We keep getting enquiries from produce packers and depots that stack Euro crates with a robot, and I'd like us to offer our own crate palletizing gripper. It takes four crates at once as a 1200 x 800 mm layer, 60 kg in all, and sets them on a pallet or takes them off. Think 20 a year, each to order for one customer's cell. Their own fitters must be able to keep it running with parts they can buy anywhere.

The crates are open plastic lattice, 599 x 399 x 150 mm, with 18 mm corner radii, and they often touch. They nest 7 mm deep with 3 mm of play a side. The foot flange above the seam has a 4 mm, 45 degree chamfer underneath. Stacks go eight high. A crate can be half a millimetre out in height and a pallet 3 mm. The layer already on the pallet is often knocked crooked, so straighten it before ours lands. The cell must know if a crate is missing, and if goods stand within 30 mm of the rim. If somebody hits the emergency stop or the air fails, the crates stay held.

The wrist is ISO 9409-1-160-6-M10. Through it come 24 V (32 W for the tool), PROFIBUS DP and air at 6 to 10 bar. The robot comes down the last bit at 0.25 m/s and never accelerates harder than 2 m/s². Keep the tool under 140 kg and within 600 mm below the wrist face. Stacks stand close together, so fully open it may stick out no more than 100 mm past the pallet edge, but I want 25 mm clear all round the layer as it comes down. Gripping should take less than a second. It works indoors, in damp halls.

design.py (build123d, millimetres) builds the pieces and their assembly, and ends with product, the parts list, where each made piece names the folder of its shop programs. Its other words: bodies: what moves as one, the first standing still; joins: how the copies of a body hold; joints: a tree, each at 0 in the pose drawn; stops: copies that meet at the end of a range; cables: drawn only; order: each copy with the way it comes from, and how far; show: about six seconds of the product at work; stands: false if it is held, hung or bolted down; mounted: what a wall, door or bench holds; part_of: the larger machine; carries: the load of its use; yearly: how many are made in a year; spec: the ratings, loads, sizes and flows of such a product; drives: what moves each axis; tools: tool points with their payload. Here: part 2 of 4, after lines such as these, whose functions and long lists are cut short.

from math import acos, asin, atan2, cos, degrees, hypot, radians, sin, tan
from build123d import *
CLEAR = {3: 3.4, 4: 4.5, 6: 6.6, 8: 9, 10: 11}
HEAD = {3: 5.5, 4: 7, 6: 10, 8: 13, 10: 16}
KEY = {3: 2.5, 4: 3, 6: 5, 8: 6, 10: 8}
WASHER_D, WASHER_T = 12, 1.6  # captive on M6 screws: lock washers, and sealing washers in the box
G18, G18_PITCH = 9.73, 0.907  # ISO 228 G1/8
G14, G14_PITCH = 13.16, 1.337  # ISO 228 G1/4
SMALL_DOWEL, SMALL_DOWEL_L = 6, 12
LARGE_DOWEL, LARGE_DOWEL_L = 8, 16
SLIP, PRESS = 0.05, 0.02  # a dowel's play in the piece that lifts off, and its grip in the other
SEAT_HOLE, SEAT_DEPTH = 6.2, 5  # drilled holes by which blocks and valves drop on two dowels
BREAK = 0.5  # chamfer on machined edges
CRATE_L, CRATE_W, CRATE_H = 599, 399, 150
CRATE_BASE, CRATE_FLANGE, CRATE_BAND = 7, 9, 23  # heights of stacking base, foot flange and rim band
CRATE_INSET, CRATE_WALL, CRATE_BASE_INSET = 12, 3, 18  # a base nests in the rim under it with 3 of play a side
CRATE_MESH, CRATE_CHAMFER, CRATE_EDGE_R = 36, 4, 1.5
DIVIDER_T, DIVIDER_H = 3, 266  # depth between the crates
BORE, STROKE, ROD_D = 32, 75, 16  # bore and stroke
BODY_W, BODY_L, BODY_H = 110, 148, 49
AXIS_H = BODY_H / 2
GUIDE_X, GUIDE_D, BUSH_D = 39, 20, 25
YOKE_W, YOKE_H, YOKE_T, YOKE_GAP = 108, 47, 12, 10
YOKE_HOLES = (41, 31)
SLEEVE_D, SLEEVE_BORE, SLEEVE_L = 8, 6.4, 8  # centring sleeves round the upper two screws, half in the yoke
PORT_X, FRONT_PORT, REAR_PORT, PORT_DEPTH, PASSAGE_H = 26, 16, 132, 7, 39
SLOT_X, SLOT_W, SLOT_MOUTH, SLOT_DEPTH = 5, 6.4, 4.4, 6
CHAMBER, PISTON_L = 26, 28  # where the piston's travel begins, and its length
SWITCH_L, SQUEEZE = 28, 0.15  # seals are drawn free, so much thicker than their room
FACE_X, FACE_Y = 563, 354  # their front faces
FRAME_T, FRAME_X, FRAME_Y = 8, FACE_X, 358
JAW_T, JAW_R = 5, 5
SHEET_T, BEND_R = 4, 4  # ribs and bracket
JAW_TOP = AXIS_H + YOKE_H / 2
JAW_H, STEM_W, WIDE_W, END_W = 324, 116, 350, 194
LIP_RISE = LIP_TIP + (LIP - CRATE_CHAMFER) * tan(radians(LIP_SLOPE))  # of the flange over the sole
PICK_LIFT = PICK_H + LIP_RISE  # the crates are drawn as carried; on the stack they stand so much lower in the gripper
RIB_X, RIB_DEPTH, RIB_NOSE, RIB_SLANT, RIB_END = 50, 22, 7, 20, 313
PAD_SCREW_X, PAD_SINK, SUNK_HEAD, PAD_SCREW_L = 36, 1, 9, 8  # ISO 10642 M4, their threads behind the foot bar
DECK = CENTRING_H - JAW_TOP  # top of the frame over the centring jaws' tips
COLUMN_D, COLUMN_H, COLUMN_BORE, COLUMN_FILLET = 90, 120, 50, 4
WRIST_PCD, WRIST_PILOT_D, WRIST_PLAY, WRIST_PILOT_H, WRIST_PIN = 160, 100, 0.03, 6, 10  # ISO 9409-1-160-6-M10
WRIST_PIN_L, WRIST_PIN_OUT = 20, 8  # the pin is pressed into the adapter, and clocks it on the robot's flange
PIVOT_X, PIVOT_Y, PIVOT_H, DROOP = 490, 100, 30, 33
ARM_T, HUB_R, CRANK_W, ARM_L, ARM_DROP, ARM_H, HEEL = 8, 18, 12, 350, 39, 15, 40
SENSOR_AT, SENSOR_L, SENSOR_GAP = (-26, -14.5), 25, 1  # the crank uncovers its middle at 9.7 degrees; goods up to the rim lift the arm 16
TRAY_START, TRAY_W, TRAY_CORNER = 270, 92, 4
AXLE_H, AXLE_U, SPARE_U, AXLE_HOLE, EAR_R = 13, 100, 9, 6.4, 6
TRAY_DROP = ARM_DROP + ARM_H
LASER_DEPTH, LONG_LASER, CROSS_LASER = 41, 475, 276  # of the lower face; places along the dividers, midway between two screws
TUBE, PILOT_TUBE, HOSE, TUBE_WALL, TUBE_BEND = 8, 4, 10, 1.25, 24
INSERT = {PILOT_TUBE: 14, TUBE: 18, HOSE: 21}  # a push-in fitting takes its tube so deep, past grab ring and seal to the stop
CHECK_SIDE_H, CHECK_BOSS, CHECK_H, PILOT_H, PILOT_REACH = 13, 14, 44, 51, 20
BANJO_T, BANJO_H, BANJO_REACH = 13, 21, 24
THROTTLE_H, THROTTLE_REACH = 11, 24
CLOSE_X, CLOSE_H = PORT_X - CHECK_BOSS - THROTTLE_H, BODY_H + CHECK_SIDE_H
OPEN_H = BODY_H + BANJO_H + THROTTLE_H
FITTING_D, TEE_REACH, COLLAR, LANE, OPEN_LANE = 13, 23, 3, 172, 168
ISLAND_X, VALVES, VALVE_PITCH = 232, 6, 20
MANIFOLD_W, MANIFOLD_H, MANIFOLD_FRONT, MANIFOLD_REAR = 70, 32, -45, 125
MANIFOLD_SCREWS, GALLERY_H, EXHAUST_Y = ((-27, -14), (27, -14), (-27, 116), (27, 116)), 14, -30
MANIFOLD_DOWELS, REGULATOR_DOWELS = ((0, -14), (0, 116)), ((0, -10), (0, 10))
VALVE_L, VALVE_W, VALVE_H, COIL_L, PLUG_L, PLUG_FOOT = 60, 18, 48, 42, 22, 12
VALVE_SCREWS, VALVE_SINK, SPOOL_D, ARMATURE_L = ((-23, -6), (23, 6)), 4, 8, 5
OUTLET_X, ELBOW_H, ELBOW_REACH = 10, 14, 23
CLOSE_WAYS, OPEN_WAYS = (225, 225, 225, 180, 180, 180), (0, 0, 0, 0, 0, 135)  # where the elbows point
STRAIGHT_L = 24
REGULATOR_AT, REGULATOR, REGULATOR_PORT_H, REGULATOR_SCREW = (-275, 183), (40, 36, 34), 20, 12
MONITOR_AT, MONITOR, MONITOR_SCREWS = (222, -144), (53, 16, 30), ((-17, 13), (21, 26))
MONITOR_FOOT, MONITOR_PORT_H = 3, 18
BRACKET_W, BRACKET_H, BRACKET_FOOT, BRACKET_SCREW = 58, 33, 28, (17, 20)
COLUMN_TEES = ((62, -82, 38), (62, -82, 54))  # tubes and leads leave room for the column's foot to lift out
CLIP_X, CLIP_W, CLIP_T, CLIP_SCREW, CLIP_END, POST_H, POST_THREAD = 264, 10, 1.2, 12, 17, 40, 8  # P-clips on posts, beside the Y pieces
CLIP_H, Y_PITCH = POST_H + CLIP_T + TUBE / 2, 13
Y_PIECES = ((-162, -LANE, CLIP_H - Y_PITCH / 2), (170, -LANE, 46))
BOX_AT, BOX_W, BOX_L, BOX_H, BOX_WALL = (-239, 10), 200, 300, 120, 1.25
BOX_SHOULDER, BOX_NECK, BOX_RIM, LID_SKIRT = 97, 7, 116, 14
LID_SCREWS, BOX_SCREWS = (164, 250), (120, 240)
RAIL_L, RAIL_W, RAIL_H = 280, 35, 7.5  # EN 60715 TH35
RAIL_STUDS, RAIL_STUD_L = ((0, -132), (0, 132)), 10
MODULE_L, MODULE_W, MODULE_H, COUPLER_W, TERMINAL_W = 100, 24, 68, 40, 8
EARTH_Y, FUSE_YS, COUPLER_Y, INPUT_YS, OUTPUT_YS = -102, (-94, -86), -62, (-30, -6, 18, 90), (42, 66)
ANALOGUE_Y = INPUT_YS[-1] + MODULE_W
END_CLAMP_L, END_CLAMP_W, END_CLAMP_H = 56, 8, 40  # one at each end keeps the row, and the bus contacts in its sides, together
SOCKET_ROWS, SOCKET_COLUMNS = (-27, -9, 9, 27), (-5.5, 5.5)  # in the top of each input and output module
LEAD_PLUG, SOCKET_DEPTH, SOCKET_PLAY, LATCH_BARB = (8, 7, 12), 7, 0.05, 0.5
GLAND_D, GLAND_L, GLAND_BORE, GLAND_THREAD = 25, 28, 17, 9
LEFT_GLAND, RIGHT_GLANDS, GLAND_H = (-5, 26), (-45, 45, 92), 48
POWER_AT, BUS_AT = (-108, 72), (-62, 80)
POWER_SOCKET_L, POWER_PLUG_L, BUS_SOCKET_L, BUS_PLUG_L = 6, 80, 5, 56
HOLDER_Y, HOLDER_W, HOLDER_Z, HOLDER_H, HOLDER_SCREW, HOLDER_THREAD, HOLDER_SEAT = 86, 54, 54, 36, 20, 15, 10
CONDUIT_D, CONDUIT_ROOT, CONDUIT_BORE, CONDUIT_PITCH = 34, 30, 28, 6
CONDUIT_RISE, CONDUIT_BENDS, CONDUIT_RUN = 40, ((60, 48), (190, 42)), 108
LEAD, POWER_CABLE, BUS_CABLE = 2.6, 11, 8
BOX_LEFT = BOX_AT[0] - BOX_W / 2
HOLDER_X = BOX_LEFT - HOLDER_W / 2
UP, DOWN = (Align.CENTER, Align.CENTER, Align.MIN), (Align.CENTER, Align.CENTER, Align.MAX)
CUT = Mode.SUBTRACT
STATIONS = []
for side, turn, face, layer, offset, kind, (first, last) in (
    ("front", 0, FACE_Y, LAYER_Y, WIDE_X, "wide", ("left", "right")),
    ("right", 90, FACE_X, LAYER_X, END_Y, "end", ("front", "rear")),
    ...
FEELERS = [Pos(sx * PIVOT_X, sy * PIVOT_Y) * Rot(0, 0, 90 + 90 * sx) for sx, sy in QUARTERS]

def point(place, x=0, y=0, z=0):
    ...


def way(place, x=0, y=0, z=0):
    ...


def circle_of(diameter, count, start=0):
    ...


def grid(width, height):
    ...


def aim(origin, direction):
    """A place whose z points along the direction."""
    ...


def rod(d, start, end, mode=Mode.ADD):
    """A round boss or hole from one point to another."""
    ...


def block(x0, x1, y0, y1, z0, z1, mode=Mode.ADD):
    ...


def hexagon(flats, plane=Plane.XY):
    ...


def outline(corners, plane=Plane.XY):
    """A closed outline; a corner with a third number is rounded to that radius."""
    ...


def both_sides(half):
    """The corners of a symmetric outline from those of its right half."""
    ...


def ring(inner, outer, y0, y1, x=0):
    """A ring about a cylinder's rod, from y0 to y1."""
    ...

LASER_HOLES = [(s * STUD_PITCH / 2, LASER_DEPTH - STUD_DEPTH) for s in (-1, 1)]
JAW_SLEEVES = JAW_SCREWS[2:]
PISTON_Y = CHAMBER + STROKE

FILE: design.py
def make_cylinder_rods():
    with BuildPart() as rods:
        add([ring(0, GUIDE_D, BREAK - YOKE_GAP - YOKE_T, BODY_L - 2, s * GUIDE_X) for s in (-1, 1)])
        add([ring(0, ROD_D, -YOKE_GAP - YOKE_T + 2, PISTON_Y), ring(0, 10, PISTON_Y, PISTON_Y + PISTON_L - 6)])
        add(ring(0, ROD_D, PISTON_Y + PISTON_L - 6, PISTON_Y + PISTON_L - 1))  # rod nut
    return rods.part


def make_yoke():
    front = -YOKE_GAP - YOKE_T
    with BuildPart() as yoke:
        block(-YOKE_W / 2, YOKE_W / 2, front, -YOKE_GAP, AXIS_H - YOKE_H / 2, AXIS_H + YOKE_H / 2)
        chamfer(yoke.edges().filter_by(Axis.Y), 1)
        add([ring(0, ROD_D, front + 2, 0), *[ring(0, GUIDE_D, front, 0, s * GUIDE_X) for s in (-1, 1)]], mode=CUT)
        for x, z in JAW_SLEEVES:
            rod(SLEEVE_D - PRESS, (x, front, JAW_TOP + z), (x, front + SLEEVE_L / 2, JAW_TOP + z), CUT)
        for x, z in grid(*YOKE_HOLES):
            rod(6, (x, front, AXIS_H + z), (x, 0, AXIS_H + z), CUT)
        for s in (-1, 1):  # sunk screws that clamp the guide rods
            mouth = Plane((s * YOKE_W / 2, front + YOKE_T / 2, AXIS_H + 11), z_dir=(-s, 0, 0))
            with BuildSketch(mouth):
                Circle(5)
                Circle(4.25, mode=CUT)
                RegularPolygon(2, 6, major_radius=False)
            extrude(amount=3, mode=CUT)
    return yoke.part


def make_cylinder_switch():
    with BuildPart() as switch:
        block(-SLOT_W / 2, SLOT_W / 2, -SWITCH_L / 2, SWITCH_L / 2, -SLOT_DEPTH, -2)
        block(0.1 - SLOT_MOUTH / 2, SLOT_MOUTH / 2 - 0.1, -SWITCH_L / 2, SWITCH_L / 2, -2, 0)
        extrude(hexagon(1.5, Plane((0, 4 - SWITCH_L / 2, 0))), -1.5, mode=CUT)  # its clamp screw
    return switch.part


# ---------------------------------------------------------------- air fittings


def collars(mouths, tube):
    """Release collars in the mouths of a push-in fitting, each given by its end and the way out."""
    with BuildPart() as rings:
        for end, out in mouths:
            end, out = Vector(end), Vector(out)
            rod(tube + 4, end - out * COLLAR, end)
            rod(tube + 1.6, end - out * 2 * COLLAR, end)
            rod(tube + 2.4, end - out * 2 * COLLAR, end - out * (2 * COLLAR - 1))  # retaining bead
            rod(tube, end - out * 2 * COLLAR, end, CUT)
    return rings.part


def swivel(d, z, mode=Mode.ADD):
    """The beaded spigot on which an elbow turns."""
    rod(d, (0, 0, z), (0, 0, z + 4), mode)
    rod(d + 0.8, (0, 0, z + 2), (0, 0, z + 3), mode)


def make_check_valve():
    with BuildPart() as valve:
        Cylinder(G18 / 2, 6, align=DOWN)
        Cylinder(7, 22, align=UP)
        chamfer(valve.faces().sort_by(Axis.Z)[-1].edges(), 1)
        extrude(hexagon(11, Plane.XY.offset(22)), 14)
        rod(6, (0, 0, 36), (0, 0, 39))
        extrude(hexagon(8, Plane.XY.offset(39)), CHECK_H - 39)
        rod(12.6, (0, 0, CHECK_SIDE_H), (-CHECK_BOSS, 0, CHECK_SIDE_H))
        rod(G18, (-CHECK_BOSS, 0, CHECK_SIDE_H), (6 - CHECK_BOSS, 0, CHECK_SIDE_H), CUT)
        rod(4, (-CHECK_BOSS, 0, CHECK_SIDE_H), (0, 0, CHECK_SIDE_H), CUT)
        rod(5, (0, 0, -6), (0, 0, CHECK_SIDE_H + 4), CUT)
        swivel(PILOT_TUBE, CHECK_H)
        rod(2, (0, 0, 26), (0, 0, PILOT_H), CUT)
    return valve.part


def elbow(d, foot, height, reach, tube):
    """The swivelling body of a push-in elbow, its mouth toward +x."""
    with BuildPart() as body:
        rod(d - 0.4, (0, 0, foot), (0, 0, height + d / 2 + 0.3))
        fillet(body.faces().sort_by(Axis.Z)[-1].edges(), d / 4)
        rod(d - 0.8, (0, 0, height), (reach / 3, 0, height))
        rod(d, (reach / 3, 0, height), (reach - COLLAR, 0, height))
        add(collars([((reach, 0, height), (1, 0, 0))], tube), mode=CUT)
        swivel(tube, foot, CUT)
        rod(tube, (reach - INSERT[tube], 0, height), (reach, 0, height), CUT)
        rod(tube / 2, (0, 0, height), (reach, 0, height), CUT)
        rod(tube / 2 + 0.5, (0, 0, foot), (0, 0, height + tube / 3), CUT)
    return body.part


def make_pilot_elbow():
    return elbow(9.5, CHECK_H, PILOT_H, PILOT_REACH, PILOT_TUBE)


def make_pilot_collar():
    return collars([((PILOT_REACH, 0, PILOT_H), (1, 0, 0))], PILOT_TUBE)


def make_banjo_bolt():
    with BuildPart() as bolt:
        Cylinder(G18 / 2, 6, align=DOWN)
        Cylinder(G18 / 2, BANJO_T, align=UP)
        extrude(hexagon(13, Plane.XY.offset(BANJO_T)), BANJO_H - BANJO_T)
        rod(G18, (0, 0, BANJO_H - 6), (0, 0, BANJO_H), CUT)
        Hole(5 / 2)
        rod(2, (0, 0, BANJO_T / 2), (0, -G18, BANJO_T / 2), CUT)
    return bolt.part


def make_banjo_ring():
    with BuildPart() as banjo:
        Cylinder(7, BANJO_T, align=UP)
        rod(10, (0, 0, BANJO_T / 2), (0, COLLAR - BANJO_REACH, BANJO_T / 2))
        Hole(G18 / 2)
        add(make_banjo_collar(), mode=CUT)
        rod(PILOT_TUBE, (0, INSERT[PILOT_TUBE] - BANJO_REACH, BANJO_T / 2), (0, -BANJO_REACH, BANJO_T / 2), CUT)
        rod(2, (0, 0, BANJO_T / 2), (0, -BANJO_REACH, BANJO_T / 2), CUT)
    return banjo.part


def make_banjo_collar():
    return collars([((0, -BANJO_REACH, BANJO_T / 2), (0, -1, 0))], PILOT_TUBE)


def make_flow_control_stem():
    with BuildPart() as stem:
        Cylinder(G18 / 2, 5, align=DOWN)
        extrude(hexagon(12), 3)
        Cylinder(4.5, 21, align=UP)
        extrude(hexagon(9, Plane.XY.offset(21)), 3)  # lock nut
        Cylinder(2.5, 28, align=UP)
        rod(9, (0, 0, 28), (0, 0, 33))  # needle knob
        chamfer(stem.faces().sort_by(Axis.Z)[-1].edges(), 1)
        rod(5, (0, 0, -5), (0, 0, THROTTLE_H + 3), CUT)
        rod(4, (0, 0, THROTTLE_H), (0, 5, THROTTLE_H), CUT)
    return stem.part


def make_flow_control_body():
    with BuildPart() as body:
        rod(14.5, (0, 0, 3), (0, 0, 19))
        chamfer(body.edges().filter_by(GeomType.CIRCLE), 0.8)
        rod(11, (0, 0, THROTTLE_H), (0, THROTTLE_REACH, THROTTLE_H))
        rod(13.5, (0, 9, THROTTLE_H), (0, THROTTLE_REACH - 4, THROTTLE_H))
        rod(12.5, (0, THROTTLE_REACH - 2, THROTTLE_H), (0, THROTTLE_REACH, THROTTLE_H))
        Hole(4.5)
        rod(TUBE, (0, THROTTLE_REACH - INSERT[TUBE], THROTTLE_H), (0, THROTTLE_REACH, THROTTLE_H), CUT)
        rod(4, (0, 0, THROTTLE_H), (0, THROTTLE_REACH, THROTTLE_H), CUT)
    return body.part


TEE_MOUTHS = [(tuple(TEE_REACH * v for v in out), out) for out in ((-1, 0, 0), (1, 0, 0), (0, -1, 0))]
Y_MOUTHS = [((-TEE_REACH, 0, Y_PITCH / 2), (-1, 0, 0)), *[((TEE_REACH, 0, s * Y_PITCH / 2), (1, 0, 0)) for s in (-1, 1)]]


def make_tee():
    reach = TEE_REACH - COLLAR
    with BuildPart() as tee:
        rod(FITTING_D, (-reach, 0, 0), (reach, 0, 0))
        rod(FITTING_D - 0.6, (0, 0, 0), (0, -reach, 0))
        add(make_tee_collars(), mode=CUT)
        rod(TUBE - 2, (-reach, 0, 0), (reach, 0, 0), CUT)
        rod(TUBE - 2.5, (0, 0, 0), (0, -reach, 0), CUT)
        for end, out in TEE_MOUTHS:
            rod(TUBE, Vector(end) - Vector(out) * INSERT[TUBE], end, CUT)
    return tee.part


def make_tee_collars():
    return collars(TEE_MOUTHS, TUBE)


def make_y_piece():
    reach = TEE_REACH - COLLAR
    with BuildPart() as fork:
        rod(FITTING_D, (-reach, 0, Y_PITCH / 2), (0, 0, Y_PITCH / 2))
        with BuildSketch(Plane.YZ):
            SlotCenterToCenter(Y_PITCH, FITTING_D + 1, rotation=90)
        extrude(amount=reach)
        rod(8, (-3, -3, -4), (-3, 3, -4))  # fixing eye
        rod(3.2, (-3, -3, -4), (-3, 3, -4), CUT)
        add(make_y_collars(), mode=CUT)
        rod(TUBE - 2, (-reach, 0, Y_PITCH / 2), (reach, 0, Y_PITCH / 2), CUT)
        rod(TUBE - 2, (1, 0, -Y_PITCH / 2), (reach, 0, -Y_PITCH / 2), CUT)
        block(1, 4, -2, 2, -Y_PITCH / 2, Y_PITCH / 2, CUT)
        for end, out in Y_MOUTHS:
            rod(TUBE, Vector(end) - Vector(out) * INSERT[TUBE], end, CUT)
    return fork.part


def make_y_collars():
    return collars(Y_MOUTHS, TUBE)


def make_elbow_stud():
    with BuildPart() as stud:
        Cylinder(G18 / 2, 6, align=DOWN)
        extrude(hexagon(13), 5)
        swivel(TUBE, 5)
        Hole(2.5)
    return stud.part


def make_elbow_body():
    return elbow(FITTING_D, 5, ELBOW_H, ELBOW_REACH, TUBE)


def make_elbow_collar():
    return collars([((ELBOW_REACH, 0, ELBOW_H), (1, 0, 0))], TUBE)


def straight_fitting(thread, tube):
    with BuildPart() as fitting:
        Cylinder(thread / 2, 7, align=DOWN)
        extrude(hexagon(tube + 7), 7)
        Cylinder(tube / 2 + 3, STRAIGHT_L - COLLAR, align=UP)
        Cylinder(tube / 2 + 2, STRAIGHT_L, align=UP)
        Hole(tube / 2 - 1)
        rod(tube + 0.2, (0, 0, STRAIGHT_L - INSERT[tube]), (0, 0, STRAIGHT_L), CUT)
    return fitting.part


def make_hose_fitting():
    return straight_fitting(G14, HOSE)


def make_tube_fitting():
    return straight_fitting(G18, TUBE)


# ---------------------------------------------------------------- valve island, regulator, pressure switch

VALVE_YS = [k * VALVE_PITCH for k in range(VALVES)]
EXHAUST_X = 17


def make_manifold():
    with BuildPart() as manifold:
        block(-MANIFOLD_W / 2, MANIFOLD_W / 2, MANIFOLD_FRONT, MANIFOLD_REAR, 0, MANIFOLD_H)
        chamfer(manifold.edges().filter_by(Axis.Y), 2)
        rod(G14, (0, MANIFOLD_FRONT, GALLERY_H), (0, MANIFOLD_FRONT + 9, GALLERY_H), CUT)
        rod(10, (0, MANIFOLD_FRONT, GALLERY_H), (0, VALVE_YS[-1] + 5, GALLERY_H), CUT)  # supply gallery
        rod(G18, (-MANIFOLD_W / 2, EXHAUST_Y, 10), (8 - MANIFOLD_W / 2, EXHAUST_Y, 10), CUT)
        rod(3, (-MANIFOLD_W / 2, EXHAUST_Y, 10), (0, EXHAUST_Y, 10), CUT)
        for s in (-1, 1):
            rod(9, (s * EXHAUST_X, EXHAUST_Y, 22), (s * EXHAUST_X, VALVE_YS[-1] + 5, 22), CUT)  # exhaust galleries
            rod(G14, (s * EXHAUST_X, EXHAUST_Y, 20), (s * EXHAUST_X, EXHAUST_Y, MANIFOLD_H), CUT)
        with Locations(*[(x, y, MANIFOLD_H) for y in VALVE_YS for x in (-EXHAUST_X, EXHAUST_X)]):
            Cylinder(2.5, 10, align=DOWN, mode=CUT)
        with Locations(*[(0, y, MANIFOLD_H) for y in VALVE_YS]):
            Cylinder(2.5, MANIFOLD_H - GALLERY_H, align=DOWN, mode=CUT)
        with Locations(*[(x, y + offset, MANIFOLD_H) for y in VALVE_YS for x, offset in VALVE_SCREWS]):
            Cylinder(3 / 2, 8, align=DOWN, mode=CUT)
        with Locations(*MANIFOLD_SCREWS):
            Cylinder(6 / 2, 12, align=UP, mode=CUT)
        with Locations(*MANIFOLD_DOWELS):
            Cylinder(SEAT_HOLE / 2, SEAT_DEPTH, align=UP, mode=CUT)
    return manifold.part


def make_valve_body():
    with BuildPart() as body:
        Box(VALVE_L, VALVE_W, VALVE_H, align=UP)
        chamfer(body.edges().filter_by(Axis.X), 0.8)
        rod(SPOOL_D, (-VALVE_L / 2, 0, VALVE_H / 2), (VALVE_L / 2, 0, VALVE_H / 2), CUT)
        with Locations((-EXHAUST_X, 0), (0, 0), (EXHAUST_X, 0)):
            Cylinder(2.5, VALVE_H / 2, align=UP, mode=CUT)
        with Locations((-OUTLET_X, 0, VALVE_H), (OUTLET_X, 0, VALVE_H)):
            CounterBoreHole(2.5, G18 / 2, PORT_DEPTH, VALVE_H / 2)
        with Locations(*[(*at, VALVE_H) for at in VALVE_SCREWS]):
            CounterBoreHole(CLEAR[3] / 2, 6.5 / 2, VALVE_SINK)
    return body.part


def make_valve_spool():
    """Drawn shifted to the closing side: air passes from the middle port to the outlet at -x."""
    end = VALVE_L / 2 - ARMATURE_L
    with BuildPart() as spool:
        rod(SPOOL_D / 2, (-end, 0, VALVE_H / 2), (end - 1, 0, VALVE_H / 2))
        for x in (1.2 - end, -13.5, 5, end - 2.2):
            rod(SPOOL_D, (x - 1, 0, VALVE_H / 2), (x + 1, 0, VALVE_H / 2))
    return spool.part


PLUG_SCREW_H = VALVE_H - 13


def make_valve_coil():
    """Its armature tube screws into the valve's end at x = 0."""
    with BuildPart() as coil:
        block(0, COIL_L / 2, -VALVE_W / 2, VALVE_W / 2, 4, VALVE_H)
        block(0, COIL_L, 0.5 - VALVE_W / 2, VALVE_W / 2 - 0.5, PLUG_FOOT - 2, VALVE_H - 1)
        rod(SPOOL_D, (-ARMATURE_L, 0, VALVE_H / 2), (0, 0, VALVE_H / 2))
        rod(5, (10, 0, VALVE_H), (10, 0, VALVE_H + 1.5))  # manual override
        rod(3, (COIL_L - 7, 0, PLUG_SCREW_H), (COIL_L, 0, PLUG_SCREW_H), CUT)
    return coil.part


def make_valve_plug():
    with BuildPart() as plug:
        block(0, PLUG_L, -8, 8, PLUG_FOOT + 8, VALVE_H - 4)
        chamfer(plug.edges().filter_by(Axis.X), 1.5)
        extrude(hexagon(12, Plane((PLUG_L / 2, 0, PLUG_FOOT))), 8)
        rod(3, (-5, 0, PLUG_SCREW_H), (0, 0, PLUG_SCREW_H))  # captive screw
        rod(5, (PLUG_L, 0, PLUG_SCREW_H), (PLUG_L + 1.5, 0, PLUG_SCREW_H))
    return plug.part


def make_silencer():
    with BuildPart() as silencer:
        Cylinder(11, 7, align=UP)
        chamfer(silencer.faces().sort_by(Axis.Z)[-1].edges(), 1.5)
        Cylinder(G14 / 2, 7, align=DOWN)
        extrude(hexagon(6, Plane.XY.offset(7)), -3, mode=CUT)
        rod(8, (0, 0, -7), (0, 0, 2), CUT)
    return silencer.part


def make_regulator():
    length, width, height = REGULATOR
    with BuildPart() as regulator:
        Box(length, width, height, align=UP)
        chamfer(regulator.edges().filter_by(Axis.Z), 4)
        Cylinder(11, height + 5, align=UP)
        rod(28, (0, 0, height + 5), (0, 0, height + 20))  # sealed cap over the setting screw
        chamfer(regulator.faces().sort_by(Axis.Z)[-1].edges(), 2)
        for s in (-1, 1):
            rod(G14, (s * length / 2, 0, REGULATOR_PORT_H), (s * (length / 2 - 9), 0, REGULATOR_PORT_H), CUT)
            rod(6, (s * REGULATOR_SCREW, 0, 0), (s * REGULATOR_SCREW, 0, 10), CUT)
        rod(6, (-length / 2, 0, REGULATOR_PORT_H), (length / 2, 0, REGULATOR_PORT_H), CUT)
        with Locations(*REGULATOR_DOWELS):
            Cylinder(SEAT_HOLE / 2, SEAT_DEPTH, align=UP, mode=CUT)
    return regulator.part


MONITOR_MOUTH = (-MONITOR[0] / 2 - INSERT[TUBE], -MONITOR[1] / 2, MONITOR_PORT_H)
MONITOR_PLUG_L = 38


def make_pressure_switch():
    length, width, height = MONITOR
    with BuildPart() as switch:
        block(-length / 2, length / 2, -width, 0, MONITOR_FOOT, MONITOR_FOOT + height)
        chamfer(switch.edges().filter_by(Axis.Y), 2)
        rod(FITTING_D, (-length / 2, *MONITOR_MOUTH[1:]), (MONITOR_MOUTH[0] + COLLAR, *MONITOR_MOUTH[1:]))
        add(make_pressure_switch_collar(), mode=CUT)
        rod(TUBE, (-length / 2, *MONITOR_MOUTH[1:]), MONITOR_MOUTH, CUT)
        for x, z in MONITOR_SCREWS:
            rod(CLEAR[4], (x, -width, z), (x, 0, z), CUT)
    return switch.part


def make_pressure_switch_collar():
    return collars([(MONITOR_MOUTH, (-1, 0, 0))], TUBE)


def make_pressure_switch_plug():
    with BuildPart() as plug:
        block(MONITOR[0] / 2, MONITOR[0] / 2 + MONITOR_PLUG_L, 1 - MONITOR[1], -1, MONITOR_FOOT + 1, MONITOR_FOOT + 19)
        chamfer(plug.edges().filter_by(Axis.X), 1.5)
    return plug.part


def make_switch_bracket():
    side = [(0, 0, BEND_R + SHEET_T), (BRACKET_FOOT, 0), (BRACKET_FOOT, SHEET_T), (SHEET_T, SHEET_T, BEND_R), (SHEET_T, BRACKET_H), (0, BRACKET_H)]
    with BuildPart() as bracket:
        extrude(outline(side, Plane.YZ), BRACKET_W / 2, both=True)
        with Locations(*[(s * BRACKET_SCREW[0], BRACKET_SCREW[1]) for s in (-1, 1)]):
            Hole(CLEAR[6] / 2)
        for x, z in MONITOR_SCREWS:
            rod(4, (x, 0, z), (x, SHEET_T, z), CUT)
    return bracket.part


# ---------------------------------------------------------------- junction box

WALL_FITTINGS = [(-1, *LEFT_GLAND), *[(1, y, GLAND_H) for y in RIGHT_GLANDS]]
HOLDER_SCREWS = [(HOLDER_Y + s * HOLDER_SCREW, HOLDER_Z + HOLDER_H / 2) for s in (-1, 1)]


def box_solid(inset, mode):
    with BuildSketch(Plane.XY.offset(inset), mode=Mode.PRIVATE) as floor:
        RectangleRounded(BOX_W - 2 * inset, BOX_L - 2 * inset, 4 - inset)
    with BuildSketch(Plane.XY.offset(BOX_SHOULDER - inset), mode=Mode.PRIVATE) as shoulder:
        RectangleRounded(BOX_W - 2 * inset, BOX_L - 2 * inset, 4 - inset)
    with BuildSketch(Plane.XY.offset(BOX_SHOULDER + BOX_NECK - inset), mode=Mode.PRIVATE) as neck:
        RectangleRounded(BOX_W - 2 * (inset + BOX_NECK), BOX_L - 2 * (inset + BOX_NECK), 4 - inset)
    extrude(floor.sketch, BOX_SHOULDER - 2 * inset, mode=mode)
    loft([shoulder.sketch, neck.sketch], ruled=True, mode=mode)
    extrude(neck.sketch, BOX_RIM - BOX_SHOULDER - BOX_NECK + inset, mode=mode)


def make_junction_box():
    with BuildPart() as box:
        box_solid(0, Mode.ADD)
        box_solid(BOX_WALL, CUT)
        for x, y in grid(*LID_SCREWS):  # lugs for the lid's screws
            s = 1 if x > 0 else -1
            block(x - s * 6, s * (BOX_W / 2 - BOX_NECK - 1), y - 7, y + 7, BOX_RIM - 8, BOX_RIM)
            rod(5, (x, y, BOX_RIM - 8), (x, y, BOX_RIM), CUT)
        for at in RAIL_STUDS:
            rod(6, (*at, BOX_WALL), (*at, BOX_WALL + RAIL_STUD_L))
        with Locations(*grid(*BOX_SCREWS)):
            Cylinder(CLEAR[6] / 2, BOX_WALL, align=UP, mode=CUT)
        holes = [(*at, GLAND_D + 0.2) for at in WALL_FITTINGS] + [(-1, *POWER_AT, GLAND_D + 0.2), (-1, *BUS_AT, 16.2)] + [(-1, *at, CLEAR[6]) for at in HOLDER_SCREWS]
        for s, y, z, d in holes:
            rod(d, (s * (BOX_W / 2 - 2 * BOX_WALL), y - BOX_AT[1], z), (s * BOX_W, y - BOX_AT[1], z), CUT)
    return box.part


def make_box_lid():
    with BuildPart() as lid:
        with BuildSketch():
            RectangleRounded(BOX_W, BOX_L, 4)
        extrude(amount=-LID_SKIRT)
        fillet(lid.faces().sort_by(Axis.Z)[-1].edges(), 2.5)
        with BuildSketch(Plane.XY.offset(-BOX_WALL)):
            RectangleRounded(BOX_W - 2 * BOX_WALL, BOX_L - 2 * BOX_WALL, 2.5)
        extrude(amount=-LID_SKIRT, mode=CUT)
        with BuildSketch(Plane.XY.offset(-BOX_WALL)):  # foamed-in gasket, squeezed by a third when the screws' bosses seat
            RectangleRounded(BOX_W - 2 * BOX_NECK + 4, BOX_L - 2 * BOX_NECK + 4, 6)
            RectangleRounded(BOX_W - 2 * BOX_NECK - 7, BOX_L - 2 * BOX_NECK - 7, 2, mode=CUT)
        extrude(amount=BOX_RIM + BOX_WALL - BOX_H)
        with Locations(*grid(*LID_SCREWS)):
            Cylinder(7, BOX_H - BOX_RIM, align=DOWN)
            CounterBoreHole(5.5 / 2, 6, 2)
    return lid.part


def make_lid_screw():
    with BuildPart() as screw:
        Cylinder(5.5, 2, align=UP)
        Cylinder(5 / 2, 10, align=DOWN)
        block(-4, 4, -0.6, 0.6, 1, 2, CUT)
    return screw.part


def make_mounting_rail():
    half = [(13.5, 0), (13.5, RAIL_H - 1), (RAIL_W / 2, RAIL_H - 1), (RAIL_W / 2, RAIL_H), (12.5, RAIL_H), (12.5, 1)]
    with BuildPart() as rail:
        extrude(outline(both_sides(half), Plane.XZ), RAIL_L / 2, both=True)
        with Locations(*RAIL_STUDS):
            Hole(CLEAR[6] / 2)
    return rail.part


def rail_module(length, width, height, columns):
    """A housing that snaps on the rail, with columns of spring terminals in both sides; z = 0 is the rail's top."""
    half = [(RAIL_W / 2, 0), (RAIL_W / 2, -1), (RAIL_W / 2 - 0.6, -1), (RAIL_W / 2 + 0.6, -4), (RAIL_W / 2 + 2, -4), (RAIL_W / 2 + 2, 10),
            (RAIL_W / 2 + 4, 10), (RAIL_W / 2 + 4, 0), (length / 2, 0), (length / 2, height - 10), (length / 2 - 10, height)]
    with BuildPart() as module:
        extrude(outline(both_sides(half), Plane.XZ), width / 2 - 0.1, both=True)
        for s, y, z in ((s, y, z) for s in (-1, 1) for y in columns for z in TERMINAL_ROWS if z < height - 12):
            rod(4, (s * length / 2, y, z), (s * (length / 2 - 5), y, z), CUT)
    return module.part


TERMINAL_ROWS = (17, 28, 39, 50)
SOCKETS = [(x, y) for x in SOCKET_ROWS for y in SOCKET_COLUMNS]
LATCH_X = LEAD_PLUG[0] / 2 + 1.8  # the outer face of a lead plug's latch


def make_bus_coupler():
    return rail_module(MODULE_L, COUPLER_W, MODULE_H, (-10, 0, 10))


def socket_module(sockets=SOCKETS):
    """Keyed sockets in its top, each with 24 V, signal and 0 V."""
    x, y, play = LEAD_PLUG[0] / 2, LEAD_PLUG[1] / 2, SOCKET_PLAY
    with BuildPart() as module:
        add(rail_module(MODULE_L, MODULE_W, MODULE_H, ()))
        with Locations(*[(*at, MODULE_H) for at in sockets]):
            block(-x - play, LATCH_X + play, -y - play, y + play, -SOCKET_DEPTH, 0, CUT)
            block(-x - 1 - play, -x, -play, 2 + play, -SOCKET_DEPTH, 0, CUT)  # keyway
            block(LATCH_X, LATCH_X + 2 * LATCH_BARB, -2 - play, 2 + play, -SOCKET_DEPTH, -2, CUT)  # catch
    return module.part


def make_input_module():
    return socket_module()


def make_output_module():
    return socket_module()


def make_analogue_module():
    return socket_module([(x, 0) for x in SOCKET_ROWS])


def make_lead_plug():
    length, width, height = LEAD_PLUG
    x, tip = length / 2, -SOCKET_DEPTH
    latch = [(x, tip), (LATCH_X, tip), (LATCH_X, -4), (LATCH_X + SOCKET_PLAY + LATCH_BARB, -2), (LATCH_X, -2), (LATCH_X, height / 2), (x + 1, height / 2), (x + 1, tip + 1), (x, tip + 1)]
    with BuildPart() as plug:
        block(-x, x, -width / 2, width / 2, tip, height)
        chamfer(plug.faces().filter_by(Plane.XY).edges().filter_by(Axis.X), 0.5)
        block(-x - 1, -x, 0, 2, tip, 0)  # key
        extrude(outline(latch, Plane.XZ), 2, both=True)
        rod(LEAD + 0.2, (0, 0, height - 4), (0, 0, height), CUT)
    return plug.part


TERMINAL_L, TERMINAL_H = 70, 44


def make_fuse_terminal():
    return rail_module(TERMINAL_L, TERMINAL_W, TERMINAL_H, (0,))


def make_earth_terminal():
    return rail_module(TERMINAL_L, TERMINAL_W, TERMINAL_H, (0,))

def make_end_clamp():
    """It snaps on the rail, and the screw in its top draws its foot tight."""
    with BuildPart() as clamp:
        add(rail_module(END_CLAMP_L, END_CLAMP_W, END_CLAMP_H, ()))
        with BuildSketch(Plane.XY.offset(END_CLAMP_H)):
            Circle(HEAD[3] / 2 + 0.25)
            Circle(HEAD[3] / 2, mode=CUT)
            Rectangle(HEAD[3], 0.8)
        extrude(amount=-1.5, mode=CUT)
    return clamp.part


def make_cable_gland():
    with BuildPart() as gland:
        Cylinder(GLAND_D / 2, GLAND_THREAD, align=DOWN)
        extrude(hexagon(30), 6)
        Cylinder(13.5, GLAND_L, align=UP)
        fillet(gland.faces().sort_by(Axis.Z)[-1].edges(), 4)
        extrude(hexagon(29, Plane.XY.offset(10)), 11)
        Hole(GLAND_BORE / 2)  # a lead plug passes; the split rubber insert with a hole for each lead is left out
    return gland.part


def lock_nut(d, flats):
    with BuildPart() as nut:
        extrude(hexagon(flats), 4)
        Hole(d / 2)
    return nut.part


def make_gland_nut():
    return lock_nut(GLAND_D, 30)


def make_bus_socket_nut():
    return lock_nut(16, 19)


def make_power_socket():
    with BuildPart() as socket:
        with BuildSketch():
            RectangleRounded(36, 36, 5)
        extrude(amount=POWER_SOCKET_L)
        Cylinder(23 / 2, POWER_SOCKET_L + 10, align=UP)
        Cylinder(GLAND_D / 2, GLAND_THREAD, align=DOWN)
    return socket.part


def make_power_plug_nut():
    with BuildPart() as nut:
        Cylinder(15, 22, align=UP)
        chamfer(nut.edges().filter_by(GeomType.CIRCLE), 1)
        with PolarLocations(15, 18):
            with Locations((0, 0, 11)):
                Box(1, 1.6, 12, mode=CUT)
        Cylinder(23 / 2, 11, align=UP, mode=CUT)
    return nut.part


def make_power_plug():
    with BuildPart() as plug:
        rod(27, (0, 0, 22), (0, 0, 58))
        rod(18, (0, 0, 58), (0, 0, POWER_PLUG_L))
        for z in (61, 68, 75):  # cable clamp
            rod(24, (0, 0, z), (0, 0, z + 4))
        rod(POWER_CABLE + 0.2, (0, 0, 60), (0, 0, POWER_PLUG_L), CUT)
    return plug.part


def make_bus_socket():
    with BuildPart() as socket:
        extrude(hexagon(19), BUS_SOCKET_L)
        Cylinder(12 / 2, BUS_SOCKET_L + 8, align=UP)
        Cylinder(16 / 2, GLAND_THREAD, align=DOWN)
    return socket.part


def make_bus_plug():
    with BuildPart() as plug:
        Cylinder(8, 12, align=UP)
        rod(19, (0, 0, 12), (0, 0, 28))
        rod(16, (0, 0, 28), (0, 0, BUS_PLUG_L))
        chamfer(plug.faces().sort_by(Axis.Z)[-1].edges(), 2.5)
        Cylinder(12 / 2, 9, align=UP, mode=CUT)
        rod(BUS_CABLE + 0.2, (0, 0, 40), (0, 0, BUS_PLUG_L), CUT)
    return plug.part


def make_conduit_holder():
    with BuildPart() as holder:
        Box(HOLDER_W, HOLDER_W, HOLDER_H, align=UP)
        fillet(holder.edges().filter_by(Axis.Z), 3)
        Cylinder(22, HOLDER_H + 4, align=UP)
        Cylinder(19, 8, align=DOWN)
        Hole(CONDUIT_BORE / 2)
        rod(CONDUIT_D, (0, 0, HOLDER_SEAT), (0, 0, HOLDER_H + 4), CUT)
        for s in (-1, 1):
            rod(6, (HOLDER_W / 2, s * HOLDER_SCREW, HOLDER_H / 2), (HOLDER_W / 2 - HOLDER_THREAD, s * HOLDER_SCREW, HOLDER_H / 2), CUT)
    return holder.part


CONDUIT_L = CONDUIT_RISE + sum(radius * radians(angle) for radius, angle in CONDUIT_BENDS) + CONDUIT_RUN


def conduit_section(length):
    """The conduit's section so far from its seat: it rises, and bends over toward the wrist."""
    x, z, heading = 0, min(length, CONDUIT_RISE), 0
    length -= z
    for radius, angle in CONDUIT_BENDS:
        turn = min(length / radius, radians(angle))
        x, z = x + radius * (cos(heading) - cos(heading + turn)), z + radius * (sin(heading + turn) - sin(heading))
        heading, length = heading + turn, length - turn * radius
    return Plane((x + length, 0, z), x_dir=(cos(heading), 0, -sin(heading)), z_dir=(sin(heading), 0, cos(heading)))


def make_conduit():
    count = 2 * int(CONDUIT_L / CONDUIT_PITCH)
    sections = [conduit_section(CONDUIT_L * k / count) for k in range(count + 1)]
    skin = [Face(Wire.make_circle((CONDUIT_ROOT if k % 2 else CONDUIT_D) / 2, section)) for k, section in enumerate(sections)]
    room = [Face(Wire.make_circle(CONDUIT_BORE / 2, section)) for section in [sections[0].offset(-1), *sections[4:-3:4], sections[-1].offset(1)]]
    with BuildPart() as conduit:
        loft(skin, ruled=True, clean=False)
        loft(room, ruled=True, clean=False, mode=CUT)
    return conduit.part


# ---------------------------------------------------------------- screws and pins


def cap_screw(d, length, washer=0):
    """ISO 4762; a captive washer lies between the head and z = 0."""
    with BuildPart() as screw:
        rod(HEAD[d], (0, 0, washer), (0, 0, washer + d))
        chamfer(screw.faces().sort_by(Axis.Z)[-1].edges(), d / 10)
        rod(d, (0, 0, washer), (0, 0, washer - length))
        chamfer(screw.faces().sort_by(Axis.Z)[0].edges(), d / 10)
        if washer:
            Cylinder(WASHER_D / 2, washer, align=UP)
        extrude(hexagon(KEY[d], Plane.XY.offset(washer + d)), -0.55 * d, mode=CUT)
    return screw.part


JAW_SCREW_L, BAR_SCREW_L, SHEET_SCREW_L, BOX_SCREW_L, HOLDER_SCREW_L = 20, 16, 12, 10, 16


def make_jaw_screw():
    return cap_screw(6, JAW_SCREW_L, WASHER_T)


def make_bar_screw():
    return cap_screw(6, BAR_SCREW_L, WASHER_T)


def make_pad_screw():
    """ISO 10642; the top of its head lies on z = 0."""
    with BuildPart() as screw:
        Cylinder(4 / 2, PAD_SCREW_L, align=DOWN)
        chamfer(screw.faces().sort_by(Axis.Z)[0].edges(), 0.4)
        Cone(4 / 2, SUNK_HEAD / 2, (SUNK_HEAD - 4) / 2, align=DOWN)
        extrude(hexagon(2.5), -1.8, mode=CUT)
    return screw.part


def make_sheet_screw():
    return cap_screw(6, SHEET_SCREW_L, WASHER_T)


def make_box_screw():
    return cap_screw(6, BOX_SCREW_L, WASHER_T)


def make_holder_screw():
    return cap_screw(6, HOLDER_SCREW_L, WASHER_T)


def make_cylinder_screw():
    return cap_screw(6, 50)


def make_mounting_screw():
    return cap_screw(6, 16)


def make_clip_screw():
    return cap_screw(4, 8)


def make_flange_screw():
    return cap_screw(10, 25)


def make_wrist_screw():
    return cap_screw(10, 30)


def make_neck_screw():
    return cap_screw(8, 25)


def make_valve_screw():
    return cap_screw(3, 50)


def make_switch_screw():
    return cap_screw(4, 20)


def dowel(d, length):
    with BuildPart() as pin:
        Cylinder(d / 2, length, align=UP)
        chamfer(pin.edges().filter_by(GeomType.CIRCLE), d / 10)
    return pin.part


def make_small_dowel():
    return dowel(SMALL_DOWEL, SMALL_DOWEL_L)


def make_large_dowel():
    return dowel(LARGE_DOWEL, LARGE_DOWEL_L)


def make_wrist_dowel():
    return dowel(WRIST_PIN, WRIST_PIN_L)


# ---------------------------------------------------------------- the load, its ribs and lattice


def lattice(x0, x1, y0, y1):
    """The diamond openings of one panel."""
    columns, rows = round((x1 - x0) / CRATE_MESH), round((y1 - y0) / CRATE_MESH * 2)
    dx, dy = (x1 - x0) / columns, (y1 - y0) / rows
    a, b = 0.39 * dx, 0.78 * dy
    centres = [(x0 + dx * (i + 0.5 + (j % 2 == 0) / 2), y0 + dy * j) for j in range(1, rows) for i in range(columns - (j % 2 == 0))]
    return [Face(Wire.make_polygon([(x - a, y), (x, y - b), (x + a, y), (x, y + b)])) for x, y in centres]


def make_crate():
    def tier(inset, z0, z1, mode=Mode.ADD):
        with BuildSketch(Plane.XY.offset(z0), mode=Mode.PRIVATE) as plan:
            RectangleRounded(CRATE_L - 2 * inset, CRATE_W - 2 * inset, max(18 - inset, 4))
        return extrude(plan.sketch, z1 - z0, mode=mode)

    with BuildPart() as crate:
        tier(0, CRATE_BASE, CRATE_BASE + CRATE_FLANGE)
        chamfer(crate.faces().sort_by(Axis.Z)[0].edges(), CRATE_CHAMFER)
        fillet(crate.edges().filter_by(Plane.XY).group_by(Axis.Z)[1], CRATE_EDGE_R)
        tier(CRATE_BASE_INSET, 0, CRATE_BASE)
        tier(CRATE_INSET, CRATE_BASE, CRATE_H)
        tier(0, CRATE_H - CRATE_BAND, CRATE_H - CRATE_BAND + CRATE_WALL)
        tier(4, CRATE_H - CRATE_BAND, CRATE_H)
        tier(0, CRATE_H - CRATE_WALL, CRATE_H)
        fillet(crate.faces().sort_by(Axis.Z)[-1].edges(), CRATE_EDGE_R)
        with Locations(*[(x, 0, CRATE_BASE + CRATE_FLANGE) for x in (-243, -80, 80, 243)]):
            Box(CRATE_WALL, CRATE_W, CRATE_H - CRATE_WALL - CRATE_BASE - CRATE_FLANGE, align=UP)
        with Locations(*[(0, y, CRATE_BASE + CRATE_FLANGE) for y in (-143, -66, 66, 143)]):
            Box(CRATE_L, CRATE_WALL, CRATE_H - CRATE_WALL - CRATE_BASE - CRATE_FLANGE, align=UP)
        tier(CRATE_INSET + CRATE_WALL, CRATE_BASE + CRATE_WALL, CRATE_H, CUT)
        tier(CRATE_BASE_INSET + CRATE_WALL, 0, CRATE_BASE, CUT)
        block(-72, 72, -CRATE_W, CRATE_W, 94, 116, CUT)  # hand holes
        block(-CRATE_L, CRATE_L, -56, 56, 86, 114, CUT)
        side = lattice(-240, -83, 22, 122) + lattice(83, 240, 22, 122) + lattice(-77, 77, 22, 84)
        floor = lattice(-270, -20, -160, 160) + lattice(20, 270, -160, 160)
        add([Solid.extrude(Plane.XZ.offset(-CRATE_W) * face, (0, -2 * CRATE_W, 0)) for face in side] + [Solid.extrude(face, (0, 0, 2 * CRATE_BASE)) for face in floor], mode=CUT)
    return crate.part


# ---------------------------------------------------------------- places

ON_DECK = Pos(0, 0, DECK)
CYLINDERS = [ON_DECK * place for _, _, place, _ in STATIONS]
RODS = [ON_DECK * place * Pos(0, -out, 0) for _, _, place, out in STATIONS]
JAWS = [place * Pos(0, -YOKE_GAP - YOKE_T, JAW_TOP) for place in RODS]
KINDS = [kind for _, kind, _, _ in STATIONS]
WIDE_JAWS, END_JAWS, CENTRING_JAWS = ([place for place, kind in zip(JAWS, KINDS) if kind == wanted] for wanted in ("wide", "end", "centring"))
GRIPPING_JAWS = [place for place, kind in zip(JAWS, KINDS) if kind != "centring"]
RIBS = [Pos(s * RIB_X - SHEET_T / 2, -JAW_T, 0) * Plane.YZ.location for s in (-1, 1)]
OUTWARD = Plane.XZ.location
CHECKS = [place * Pos(PORT_X, FRONT_PORT, BODY_H) for place in CYLINDERS]
BANJOS = [place * Pos(PORT_X, REAR_PORT, BODY_H) for place in CYLINDERS]
THROTTLES = [place * Pos(-CHECK_BOSS, 0, CHECK_SIDE_H) * Rot(0, -90, 0) for place in CHECKS] + [place * Pos(0, 0, BANJO_H) for place in BANJOS]
SWITCH_SEATS = [[(-SLOT_X, CHAMBER + PISTON_L / 2), (SLOT_X, PISTON_Y + PISTON_L / 2 - out)] for _, _, _, out in STATIONS]  # open, gripping
PIVOTS = [ON_DECK * place * Pos(0, 0, PIVOT_H) * OUTWARD for place in FEELERS]
TRAYS = [place * Rot(0, 0, -DROOP) * Pos(TRAY_START, -TRAY_DROP, 0) * Rot(-90, 0, 0) for place in PIVOTS]
AXLES = [place * aim((AXLE_U, s * TRAY_W / 2, AXLE_H), (0, s, 0)) for place in TRAYS for s in (-1, 1)]
SENSORS = [place * Pos(*SENSOR_AT, -ARM_T / 2 - SENSOR_GAP) for place in PIVOTS]
LASERS = [  # over the rear right, front left, front right and rear left crate
    ON_DECK * Rot(0, 0, turn) * Pos(at, DIVIDER_T / 2, -FRAME_T - LASER_DEPTH) for at, turns in ((LONG_LASER, (0, 180)), (CROSS_LASER, (270, 90))) for turn in turns
]
STUDS = [place * aim((x, -DIVIDER_T, z), (0, 1, 0)) for place in LASERS for x, z in LASER_HOLES]
FLANGE = ON_DECK * Pos(0, 0, COLUMN_H)
ISLAND = ON_DECK * Pos(ISLAND_X, 0, 0)
VALVE_PLACES = [ISLAND * Pos(0, y, MANIFOLD_H) for y in VALVE_YS]
COILS = [place * Rot(0, 0, turn) * Pos(VALVE_L / 2, 0, 0) for place in VALVE_PLACES for turn in (180, 0)]
CLOSE_ELBOWS = [place * Pos(-OUTLET_X, 0, VALVE_H) * Rot(0, 0, turn) for place, turn in zip(VALVE_PLACES, CLOSE_WAYS)]
OPEN_ELBOWS = [place * Pos(OUTLET_X, 0, VALVE_H) * Rot(0, 0, turn) for place, turn in zip(VALVE_PLACES, OPEN_WAYS)]
REGULATOR_PLACE, MONITOR_PLACE, BOX = ON_DECK * Pos(*REGULATOR_AT), ON_DECK * Pos(*MONITOR_AT), ON_DECK * Pos(*BOX_AT)
HOSE_FITTINGS = [*[REGULATOR_PLACE * aim((s * REGULATOR[0] / 2, 0, REGULATOR_PORT_H), (s, 0, 0)) for s in (-1, 1)], ISLAND * aim((0, MANIFOLD_FRONT, GALLERY_H), (0, -1, 0))]
TUBE_FITTING = ISLAND * aim((-MANIFOLD_W / 2, EXHAUST_Y, 10), (-1, 0, 0))
WIDE_STATIONS = [k for k, kind in enumerate(KINDS) if kind == "wide"]
CORNER_TEES = [CYLINDERS[k] * Pos(x, FACE_Y - lane, z) for k in WIDE_STATIONS for x, lane, z in ((CLOSE_X, LANE, CLOSE_H), (PORT_X, OPEN_LANE, OPEN_H))]
TEES = CORNER_TEES + [ON_DECK * Pos(at) for at in COLUMN_TEES]
FORKS = [ON_DECK * Pos(at) for at in Y_PIECES]
GLANDS = [ON_DECK * aim((BOX_AT[0] + s * BOX_W / 2, y, z), (s, 0, 0)) for s, y, z in WALL_FITTINGS]
POWER_SOCKET, BUS_SOCKET = (ON_DECK * aim((BOX_LEFT, *at), (-1, 0, 0)) for at in (POWER_AT, BUS_AT))
INSIDE_WALL = Pos(0, 0, -BOX_WALL) * Rot(180, 0, 0)
ON_RAIL = ON_DECK * Pos(BOX_AT[0], 0, BOX_WALL + RAIL_H)
PLUG_SEATS = [  # for each gland: the modules that its leads go to, and their sockets from the near side on
    [(module_y, x, module_y + y) for module_y in module_ys for x, y in SOCKETS[::-side]][:count] + [(ANALOGUE_Y, SOCKET_ROWS[row], ANALOGUE_Y) for row in rows]
    for (side, *_), module_ys, count, rows in zip(WALL_FITTINGS, ((INPUT_YS[2], INPUT_YS[1]), INPUT_YS[:2], OUTPUT_YS, INPUT_YS[3:]), (12, 10, 2 * VALVES, 7), ((0,), (3,), (), (2, 1)))
]
HOLDER = ON_DECK * Pos(HOLDER_X, HOLDER_Y, HOLDER_Z)
CONDUIT = HOLDER * Pos(0, 0, HOLDER_SEAT)
CRATE_Z = DECK + JAW_TOP - JAW_H + LIP_RISE - CRATE_BASE
PICK_READING = DECK - FRAME_T - LASER_DEPTH - CRATE_Z - CRATE_H + PICK_LIFT  # from a height sensor to the rim as the jaws close
FROM_BELOW = Pos(0, 0, -FRAME_T) * Rot(180, 0, 0)

# ---------------------------------------------------------------- tubes and cables


def mouth(place, at, out, depth=0):
    """Where a line leaves a fitting or terminal, the way in which it leaves, and how deep it sits in there."""
    return point(place, *at), way(place, *out), depth


def course(start, corners, end):
    """The corners from one seat to another. Heights are over the frame; a number stands for so far straight out of the nearer mouth."""
    path = [start[0] - start[1] * start[2]]
    for k, corner in enumerate(corners):
        near = start if k == 0 else end
        path.append(near[0] + near[1] * corner if isinstance(corner, (int, float)) else Vector(corner) + Vector(0, 0, DECK))
    return [*path, end[0] - end[1] * end[2]]


def line(d, finish, start, corners, end, bend=90):
    """A tube or cable, each corner rounded as widely as its legs allow."""
    path = course(start, corners, end)
    legs = [b - a for a, b in zip(path, path[1:])]
    ways = [leg.normalized() for leg in legs]
    halves = [0, *[radians(a.get_angle(b)) / 2 for a, b in zip(ways, ways[1:])], 0]
    free = [leg.length - max(start[2], 2) * (k == 0) - max(end[2], 2) * (k == len(legs) - 1) for k, leg in enumerate(legs)]
    radii = [min(bend, room / (tan(a) + tan(b) + 1e-9)) for room, a, b in zip(free, halves, halves[1:])]
    through = [(path[0], ways[0])]
    for k in range(1, len(legs)):
        radius, half = min(radii[k - 1], radii[k]), halves[k]
        through.append((path[k] - ways[k - 1] * radius * tan(half), ways[k - 1]))
        if half > radians(25):
            through.append((path[k] + (ways[k] - ways[k - 1]).normalized() * radius * (1 / cos(half) - 1), (ways[k] + ways[k - 1]).normalized()))
        through.append((path[k] + ways[k] * radius * tan(half), ways[k]))
    through.append((path[-1], ways[-1]))
    kept = [spot for spot, after in zip(through, through[1:]) if (after[0] - spot[0]).length > 3] + through[-1:]
    return {"d": d, "finish": finish, "through": [["frame", [round(v, 2) for v in at], [round(v, 4) for v in heading]] for at, heading in kept]}


def tube(start, corners, end):
    return line(TUBE, "white plastic", start, corners, end, 60)


def in_bundle(corners, across, up):
    """One lead's own corners beside the middle line of its bundle."""
    path = [Vector(corner) for corner in corners]
    sides = [Vector(a.Y - b.Y, b.X - a.X, 0).normalized() for a, b in zip(path, path[1:])]
    mitres = [(a + b) / (1 + a.dot(b)) for a, b in zip(sides[:1] + sides, sides + sides[-1:])]
    return [tuple(at + mitre * across + Vector(0, 0, up)) for at, mitre in zip(path, mitres)]


CLOSING, OPENING = ([mouth(place, (0, THROTTLE_REACH, THROTTLE_H), (0, 1, 0), INSERT[TUBE]) for place in half] for half in (THROTTLES[:12], THROTTLES[12:]))
CLOSE_VALVE, OPEN_VALVE = ([mouth(place, (ELBOW_REACH, 0, ELBOW_H), (1, 0, 0), INSERT[TUBE]) for place in row] for row in (CLOSE_ELBOWS, OPEN_ELBOWS))
AT_TEE, AT_FORK = ([[mouth(place, end, out, INSERT[TUBE]) for end, out in mouths] for place in places] for places, mouths in ((TEES, TEE_MOUTHS), (FORKS, Y_MOUTHS)))
AT_HOSE = [mouth(place, (0, 0, STRAIGHT_L), (0, 0, 1), INSERT[HOSE]) for place in HOSE_FITTINGS]

# The tubes on which the tees and Y pieces sit are cut to length
FRONT_CLOSING = (AT_TEE[8][2], [16, (8, -150, 58), 120], CLOSING[1])
FRONT_OPENING = (AT_TEE[9][2], [14, 24], OPENING[1])
LEFT_CLOSING = (AT_FORK[0][0], [(-290, -LANE, CLIP_H), (-358, -164, 30), (-362, -50, 56), 168], CLOSING[10])
RIGHT_OPENING = (AT_FORK[1][1], [19, (250, -LANE, CLIP_H), (380, -LANE, CLIP_H), (380, -60, 52), 30], OPENING[4])


# Middle lines of the bundles, and their ties
FRONT_BUNDLE = [(x, -170, 34) for x in (70, 30, -55, -85)]
LOOP_BUNDLE = [(386, -20, 88), (386, -84, 73), (386, -148, 58), *[(x, -148, 58) for x in (300, 245, 205)]]
FRONT_LEADS = [(390, -126, 38), *[(x, -122, 38) for x in (292, 202, 170)], *[(x, -136, 14) for x in (60, -8, -72)]]
REAR_LEADS = [(385, 152, 34), (250, 146, 32), (30, 146, 32)]
COIL_LEADS = [(x, 86, 46) for x in (104, 68, -30)]
FIVE_TUBES, THREE_TUBES = circle_of(TUBE + 6, 5, 18), circle_of(TUBE + 1.6, 3, 90)
LEAD_SPOTS = [(0, 0), *circle_of(2 * LEAD + 0.6, 6), *circle_of(4 * LEAD + 0.6, 6, 30)]


def ties(bundle, *corners):
    along = [Vector(bundle[k + 1]) - Vector(bundle[k]) for k in corners]
    return [ON_DECK * Plane(bundle[k], x_dir=run.cross(Vector(0, 0, 1)).cross(run), z_dir=run).location for k, run in zip(corners, along)]


FRONT_TIES, LOOP_TIES = ties(FRONT_BUNDLE, 1, 2), ties(LOOP_BUNDLE, 1, 3, 4)
LEAD_TIES = ties(FRONT_LEADS, 2, 5) + ties(COIL_LEADS, 1)


def cable_tie(spots, d):
    radius = hypot(*spots[-1]) + d / 2
    with BuildPart() as tie:
        Cylinder(radius + 1.2, 4.8)
        block(radius, radius + 6, -3.5, 3.5, -4, 4)
        Hole(radius)
    return tie.part


def make_front_tie():
    return cable_tie(FIVE_TUBES, TUBE)


def make_loop_tie():
    return cable_tie(THREE_TUBES, TUBE)


def make_lead_tie():
    return cable_tie(LEAD_SPOTS, LEAD)


def make_tube_clip():
    """The tube runs along y, and the screw stands at +x."""
    with BuildPart() as clip:
        with BuildSketch(Plane.XZ):
            with Locations((0, CLIP_T + TUBE / 2)):
                Circle(TUBE / 2 + CLIP_T)
            Rectangle(CLIP_END, 2 * CLIP_T, align=Align.MIN)
            with Locations((0, CLIP_T + TUBE / 2)):
                Circle(TUBE / 2, mode=CUT)
        extrude(amount=CLIP_W / 2, both=True)
        fillet(clip.edges().filter_by(Axis.Z).group_by(Axis.X)[-1], 4)
        with Locations((CLIP_SCREW, 0)):
            Hole(CLEAR[4] / 2)
    return clip.part


def make_clip_post():
    with BuildPart() as post:
        extrude(hexagon(7), POST_H)
        Cylinder(4 / 2, POST_THREAD, align=DOWN)
        rod(4, (0, 0, POST_H), (0, 0, POST_H - POST_THREAD), CUT)
    return post.part


def cut_tube(path):
    with BuildPart() as piece:
        with BuildLine() as middle:
            FilletPolyline(*path, radius=TUBE_BEND) if len(path) > 2 else Line(*path)
        with BuildSketch(Plane(path[0], z_dir=path[1] - path[0])):
            Circle(TUBE / 2)
            Circle(TUBE / 2 - TUBE_WALL, mode=CUT)
        sweep(path=middle.wire())
    return piece.part


def stub(y, lane):
    """From a corner tee's branch to the flow control at y on the cylinder before it."""
    return cut_tube([Vector(0, INSERT[TUBE] - TEE_REACH), Vector(0, y + THROTTLE_REACH - INSERT[TUBE] - FACE_Y + lane)])


def make_closing_stub():
    return stub(FRONT_PORT, LANE)


def make_opening_stub():
    return stub(REAR_PORT, OPEN_LANE)


def make_front_closing_tube():
    return cut_tube(course(*FRONT_CLOSING))


def make_front_opening_tube():
    return cut_tube(course(*FRONT_OPENING))


def make_left_closing_tube():
    return cut_tube(course(*LEFT_CLOSING))


def make_right_opening_tube():
    return cut_tube(course(*RIGHT_OPENING))


def air_lines():
    front, loop = [in_bundle(FRONT_BUNDLE, *spot) for spot in FIVE_TUBES], [in_bundle(LOOP_BUNDLE, *spot) for spot in THREE_TUBES]
    lines = []
    for check, banjo in zip(CHECKS, BANJOS):  # opening air lifts the check valve
        start, end = (mouth(place, (0, y, z), (0, s, 0), INSERT[PILOT_TUBE]) for place, y, z, s in ((check, PILOT_REACH, PILOT_H, 1), (banjo, -BANJO_REACH, BANJO_T / 2, -1)))
        lines.append(line(PILOT_TUBE, "white plastic", start, [16, 14], end))
    # One valve clamps each crate: its tubes pass tees behind the wide jaw's cylinder and go on to the end jaw's
    for k, (end, outer, valve, close_run, open_run) in enumerate((
        (11, 0, 2, [77, (130, -120, 66), (138, -180, 38), *front[0], (-160, -188, 52), 49], [116, *loop[0], (108, -148, 66), *front[1], 64]),
        (3, 1, 0, [42, (158, -104, 92), 124], [54, (325, -85, 88), (250, -105, 84), 59]),
        (5, 0, 5, [47, 107], [22, 51]),
        (9, 1, 4, [112, (40, 166, 42), (-110, 176, 44), 64], [77, (345, 148, 104), (130, 146, 104), (50, 156, 58), (-110, 168, 52), 99]),
    )):
        for tee, jaws, valves, run in ((AT_TEE[2 * k], CLOSING, CLOSE_VALVE, close_run), (AT_TEE[2 * k + 1], OPENING, OPEN_VALVE, open_run)):
            gap = abs(tee[outer][0].X - jaws[end][0].X)
            lines += [tube(valves[valve], run, tee[1 - outer]), tube(tee[outer], [gap * 0.25, gap * 0.25] if gap < 130 else [24, gap - 74], jaws[end])]
    # Centring jaws of the long sides, from the tees at the column
    lines += [
        tube(CLOSE_VALVE[1], [58, 59], AT_TEE[8][1]),
        tube(OPEN_VALVE[1], [110, *loop[1], (140, -130, 56), 40], AT_TEE[9][1]),
        tube(AT_TEE[8][0], [118, (-80, 52, 30), (-52, 114, 66), 122], CLOSING[7]),
        tube(AT_TEE[9][0], [118, (-80, 40, 64), (-58, 110, 81), 42], OPENING[7]),
    ]
    # Centring jaws of the ends, from the Y pieces
    lines += [
        tube(CLOSE_VALVE[3], [97, (108, -76, 76), (112, -160, 28), *front[3], 19], AT_FORK[0][2]),
        tube(CLOSING[4], [142, (342, -161, 20), (150, -176, 28), *front[4], 11], AT_FORK[0][1]),
        tube(OPEN_VALVE[3], [126, *loop[2][:4], 41], AT_FORK[1][2]),
        tube(AT_FORK[1][0], [29, *front[2], (-146, -150, 54), (-250, -150, 46), (-380, -152, 44), (-380, -80, 52), 38], OPENING[10]),
    ]
    inlet, outlet, island = AT_HOSE
    lines += [
        line(HOSE, "black plastic", outlet, [136, (-86, 60, 18), (-86, -88, 16), (54, -90, 20), (130, -108, 24), 48], island, 60),
        tube(mouth(TUBE_FITTING, (0, 0, STRAIGHT_L), (0, 0, 1), INSERT[TUBE]), [50, 56], mouth(MONITOR_PLACE, MONITOR_MOUTH, (-1, 0, 0), INSERT[TUBE])),
    ]
    return lines + [from_wrist(HOSE, "black plastic", (0, 7), [HOLDER_Z - REGULATOR_PORT_H, -HOLDER_X + inlet[0].X], inlet)]


def from_wrist(d, finish, offset, corners, end):
    """A line that comes down the conduit from the robot and leaves it under the holder."""
    sections = [CONDUIT * conduit_section(CONDUIT_L * k / 12).location for k in range(12, 0, -1)]
    cable = line(d, finish, mouth(HOLDER, (*offset, 0), (0, 0, -1), HOLDER_SEAT), corners, end)
    cable["through"][:0] = [["frame", [round(v, 2) for v in point(place, *offset)], [round(v, 4) for v in way(place, 0, 0, -1)]] for place in sections]
    return cable


def terminal(side, y, row, length=MODULE_L):
    return mouth(ON_RAIL, (side * (length / 2 - 4), y, TERMINAL_ROWS[row]), (side, 0, 0))
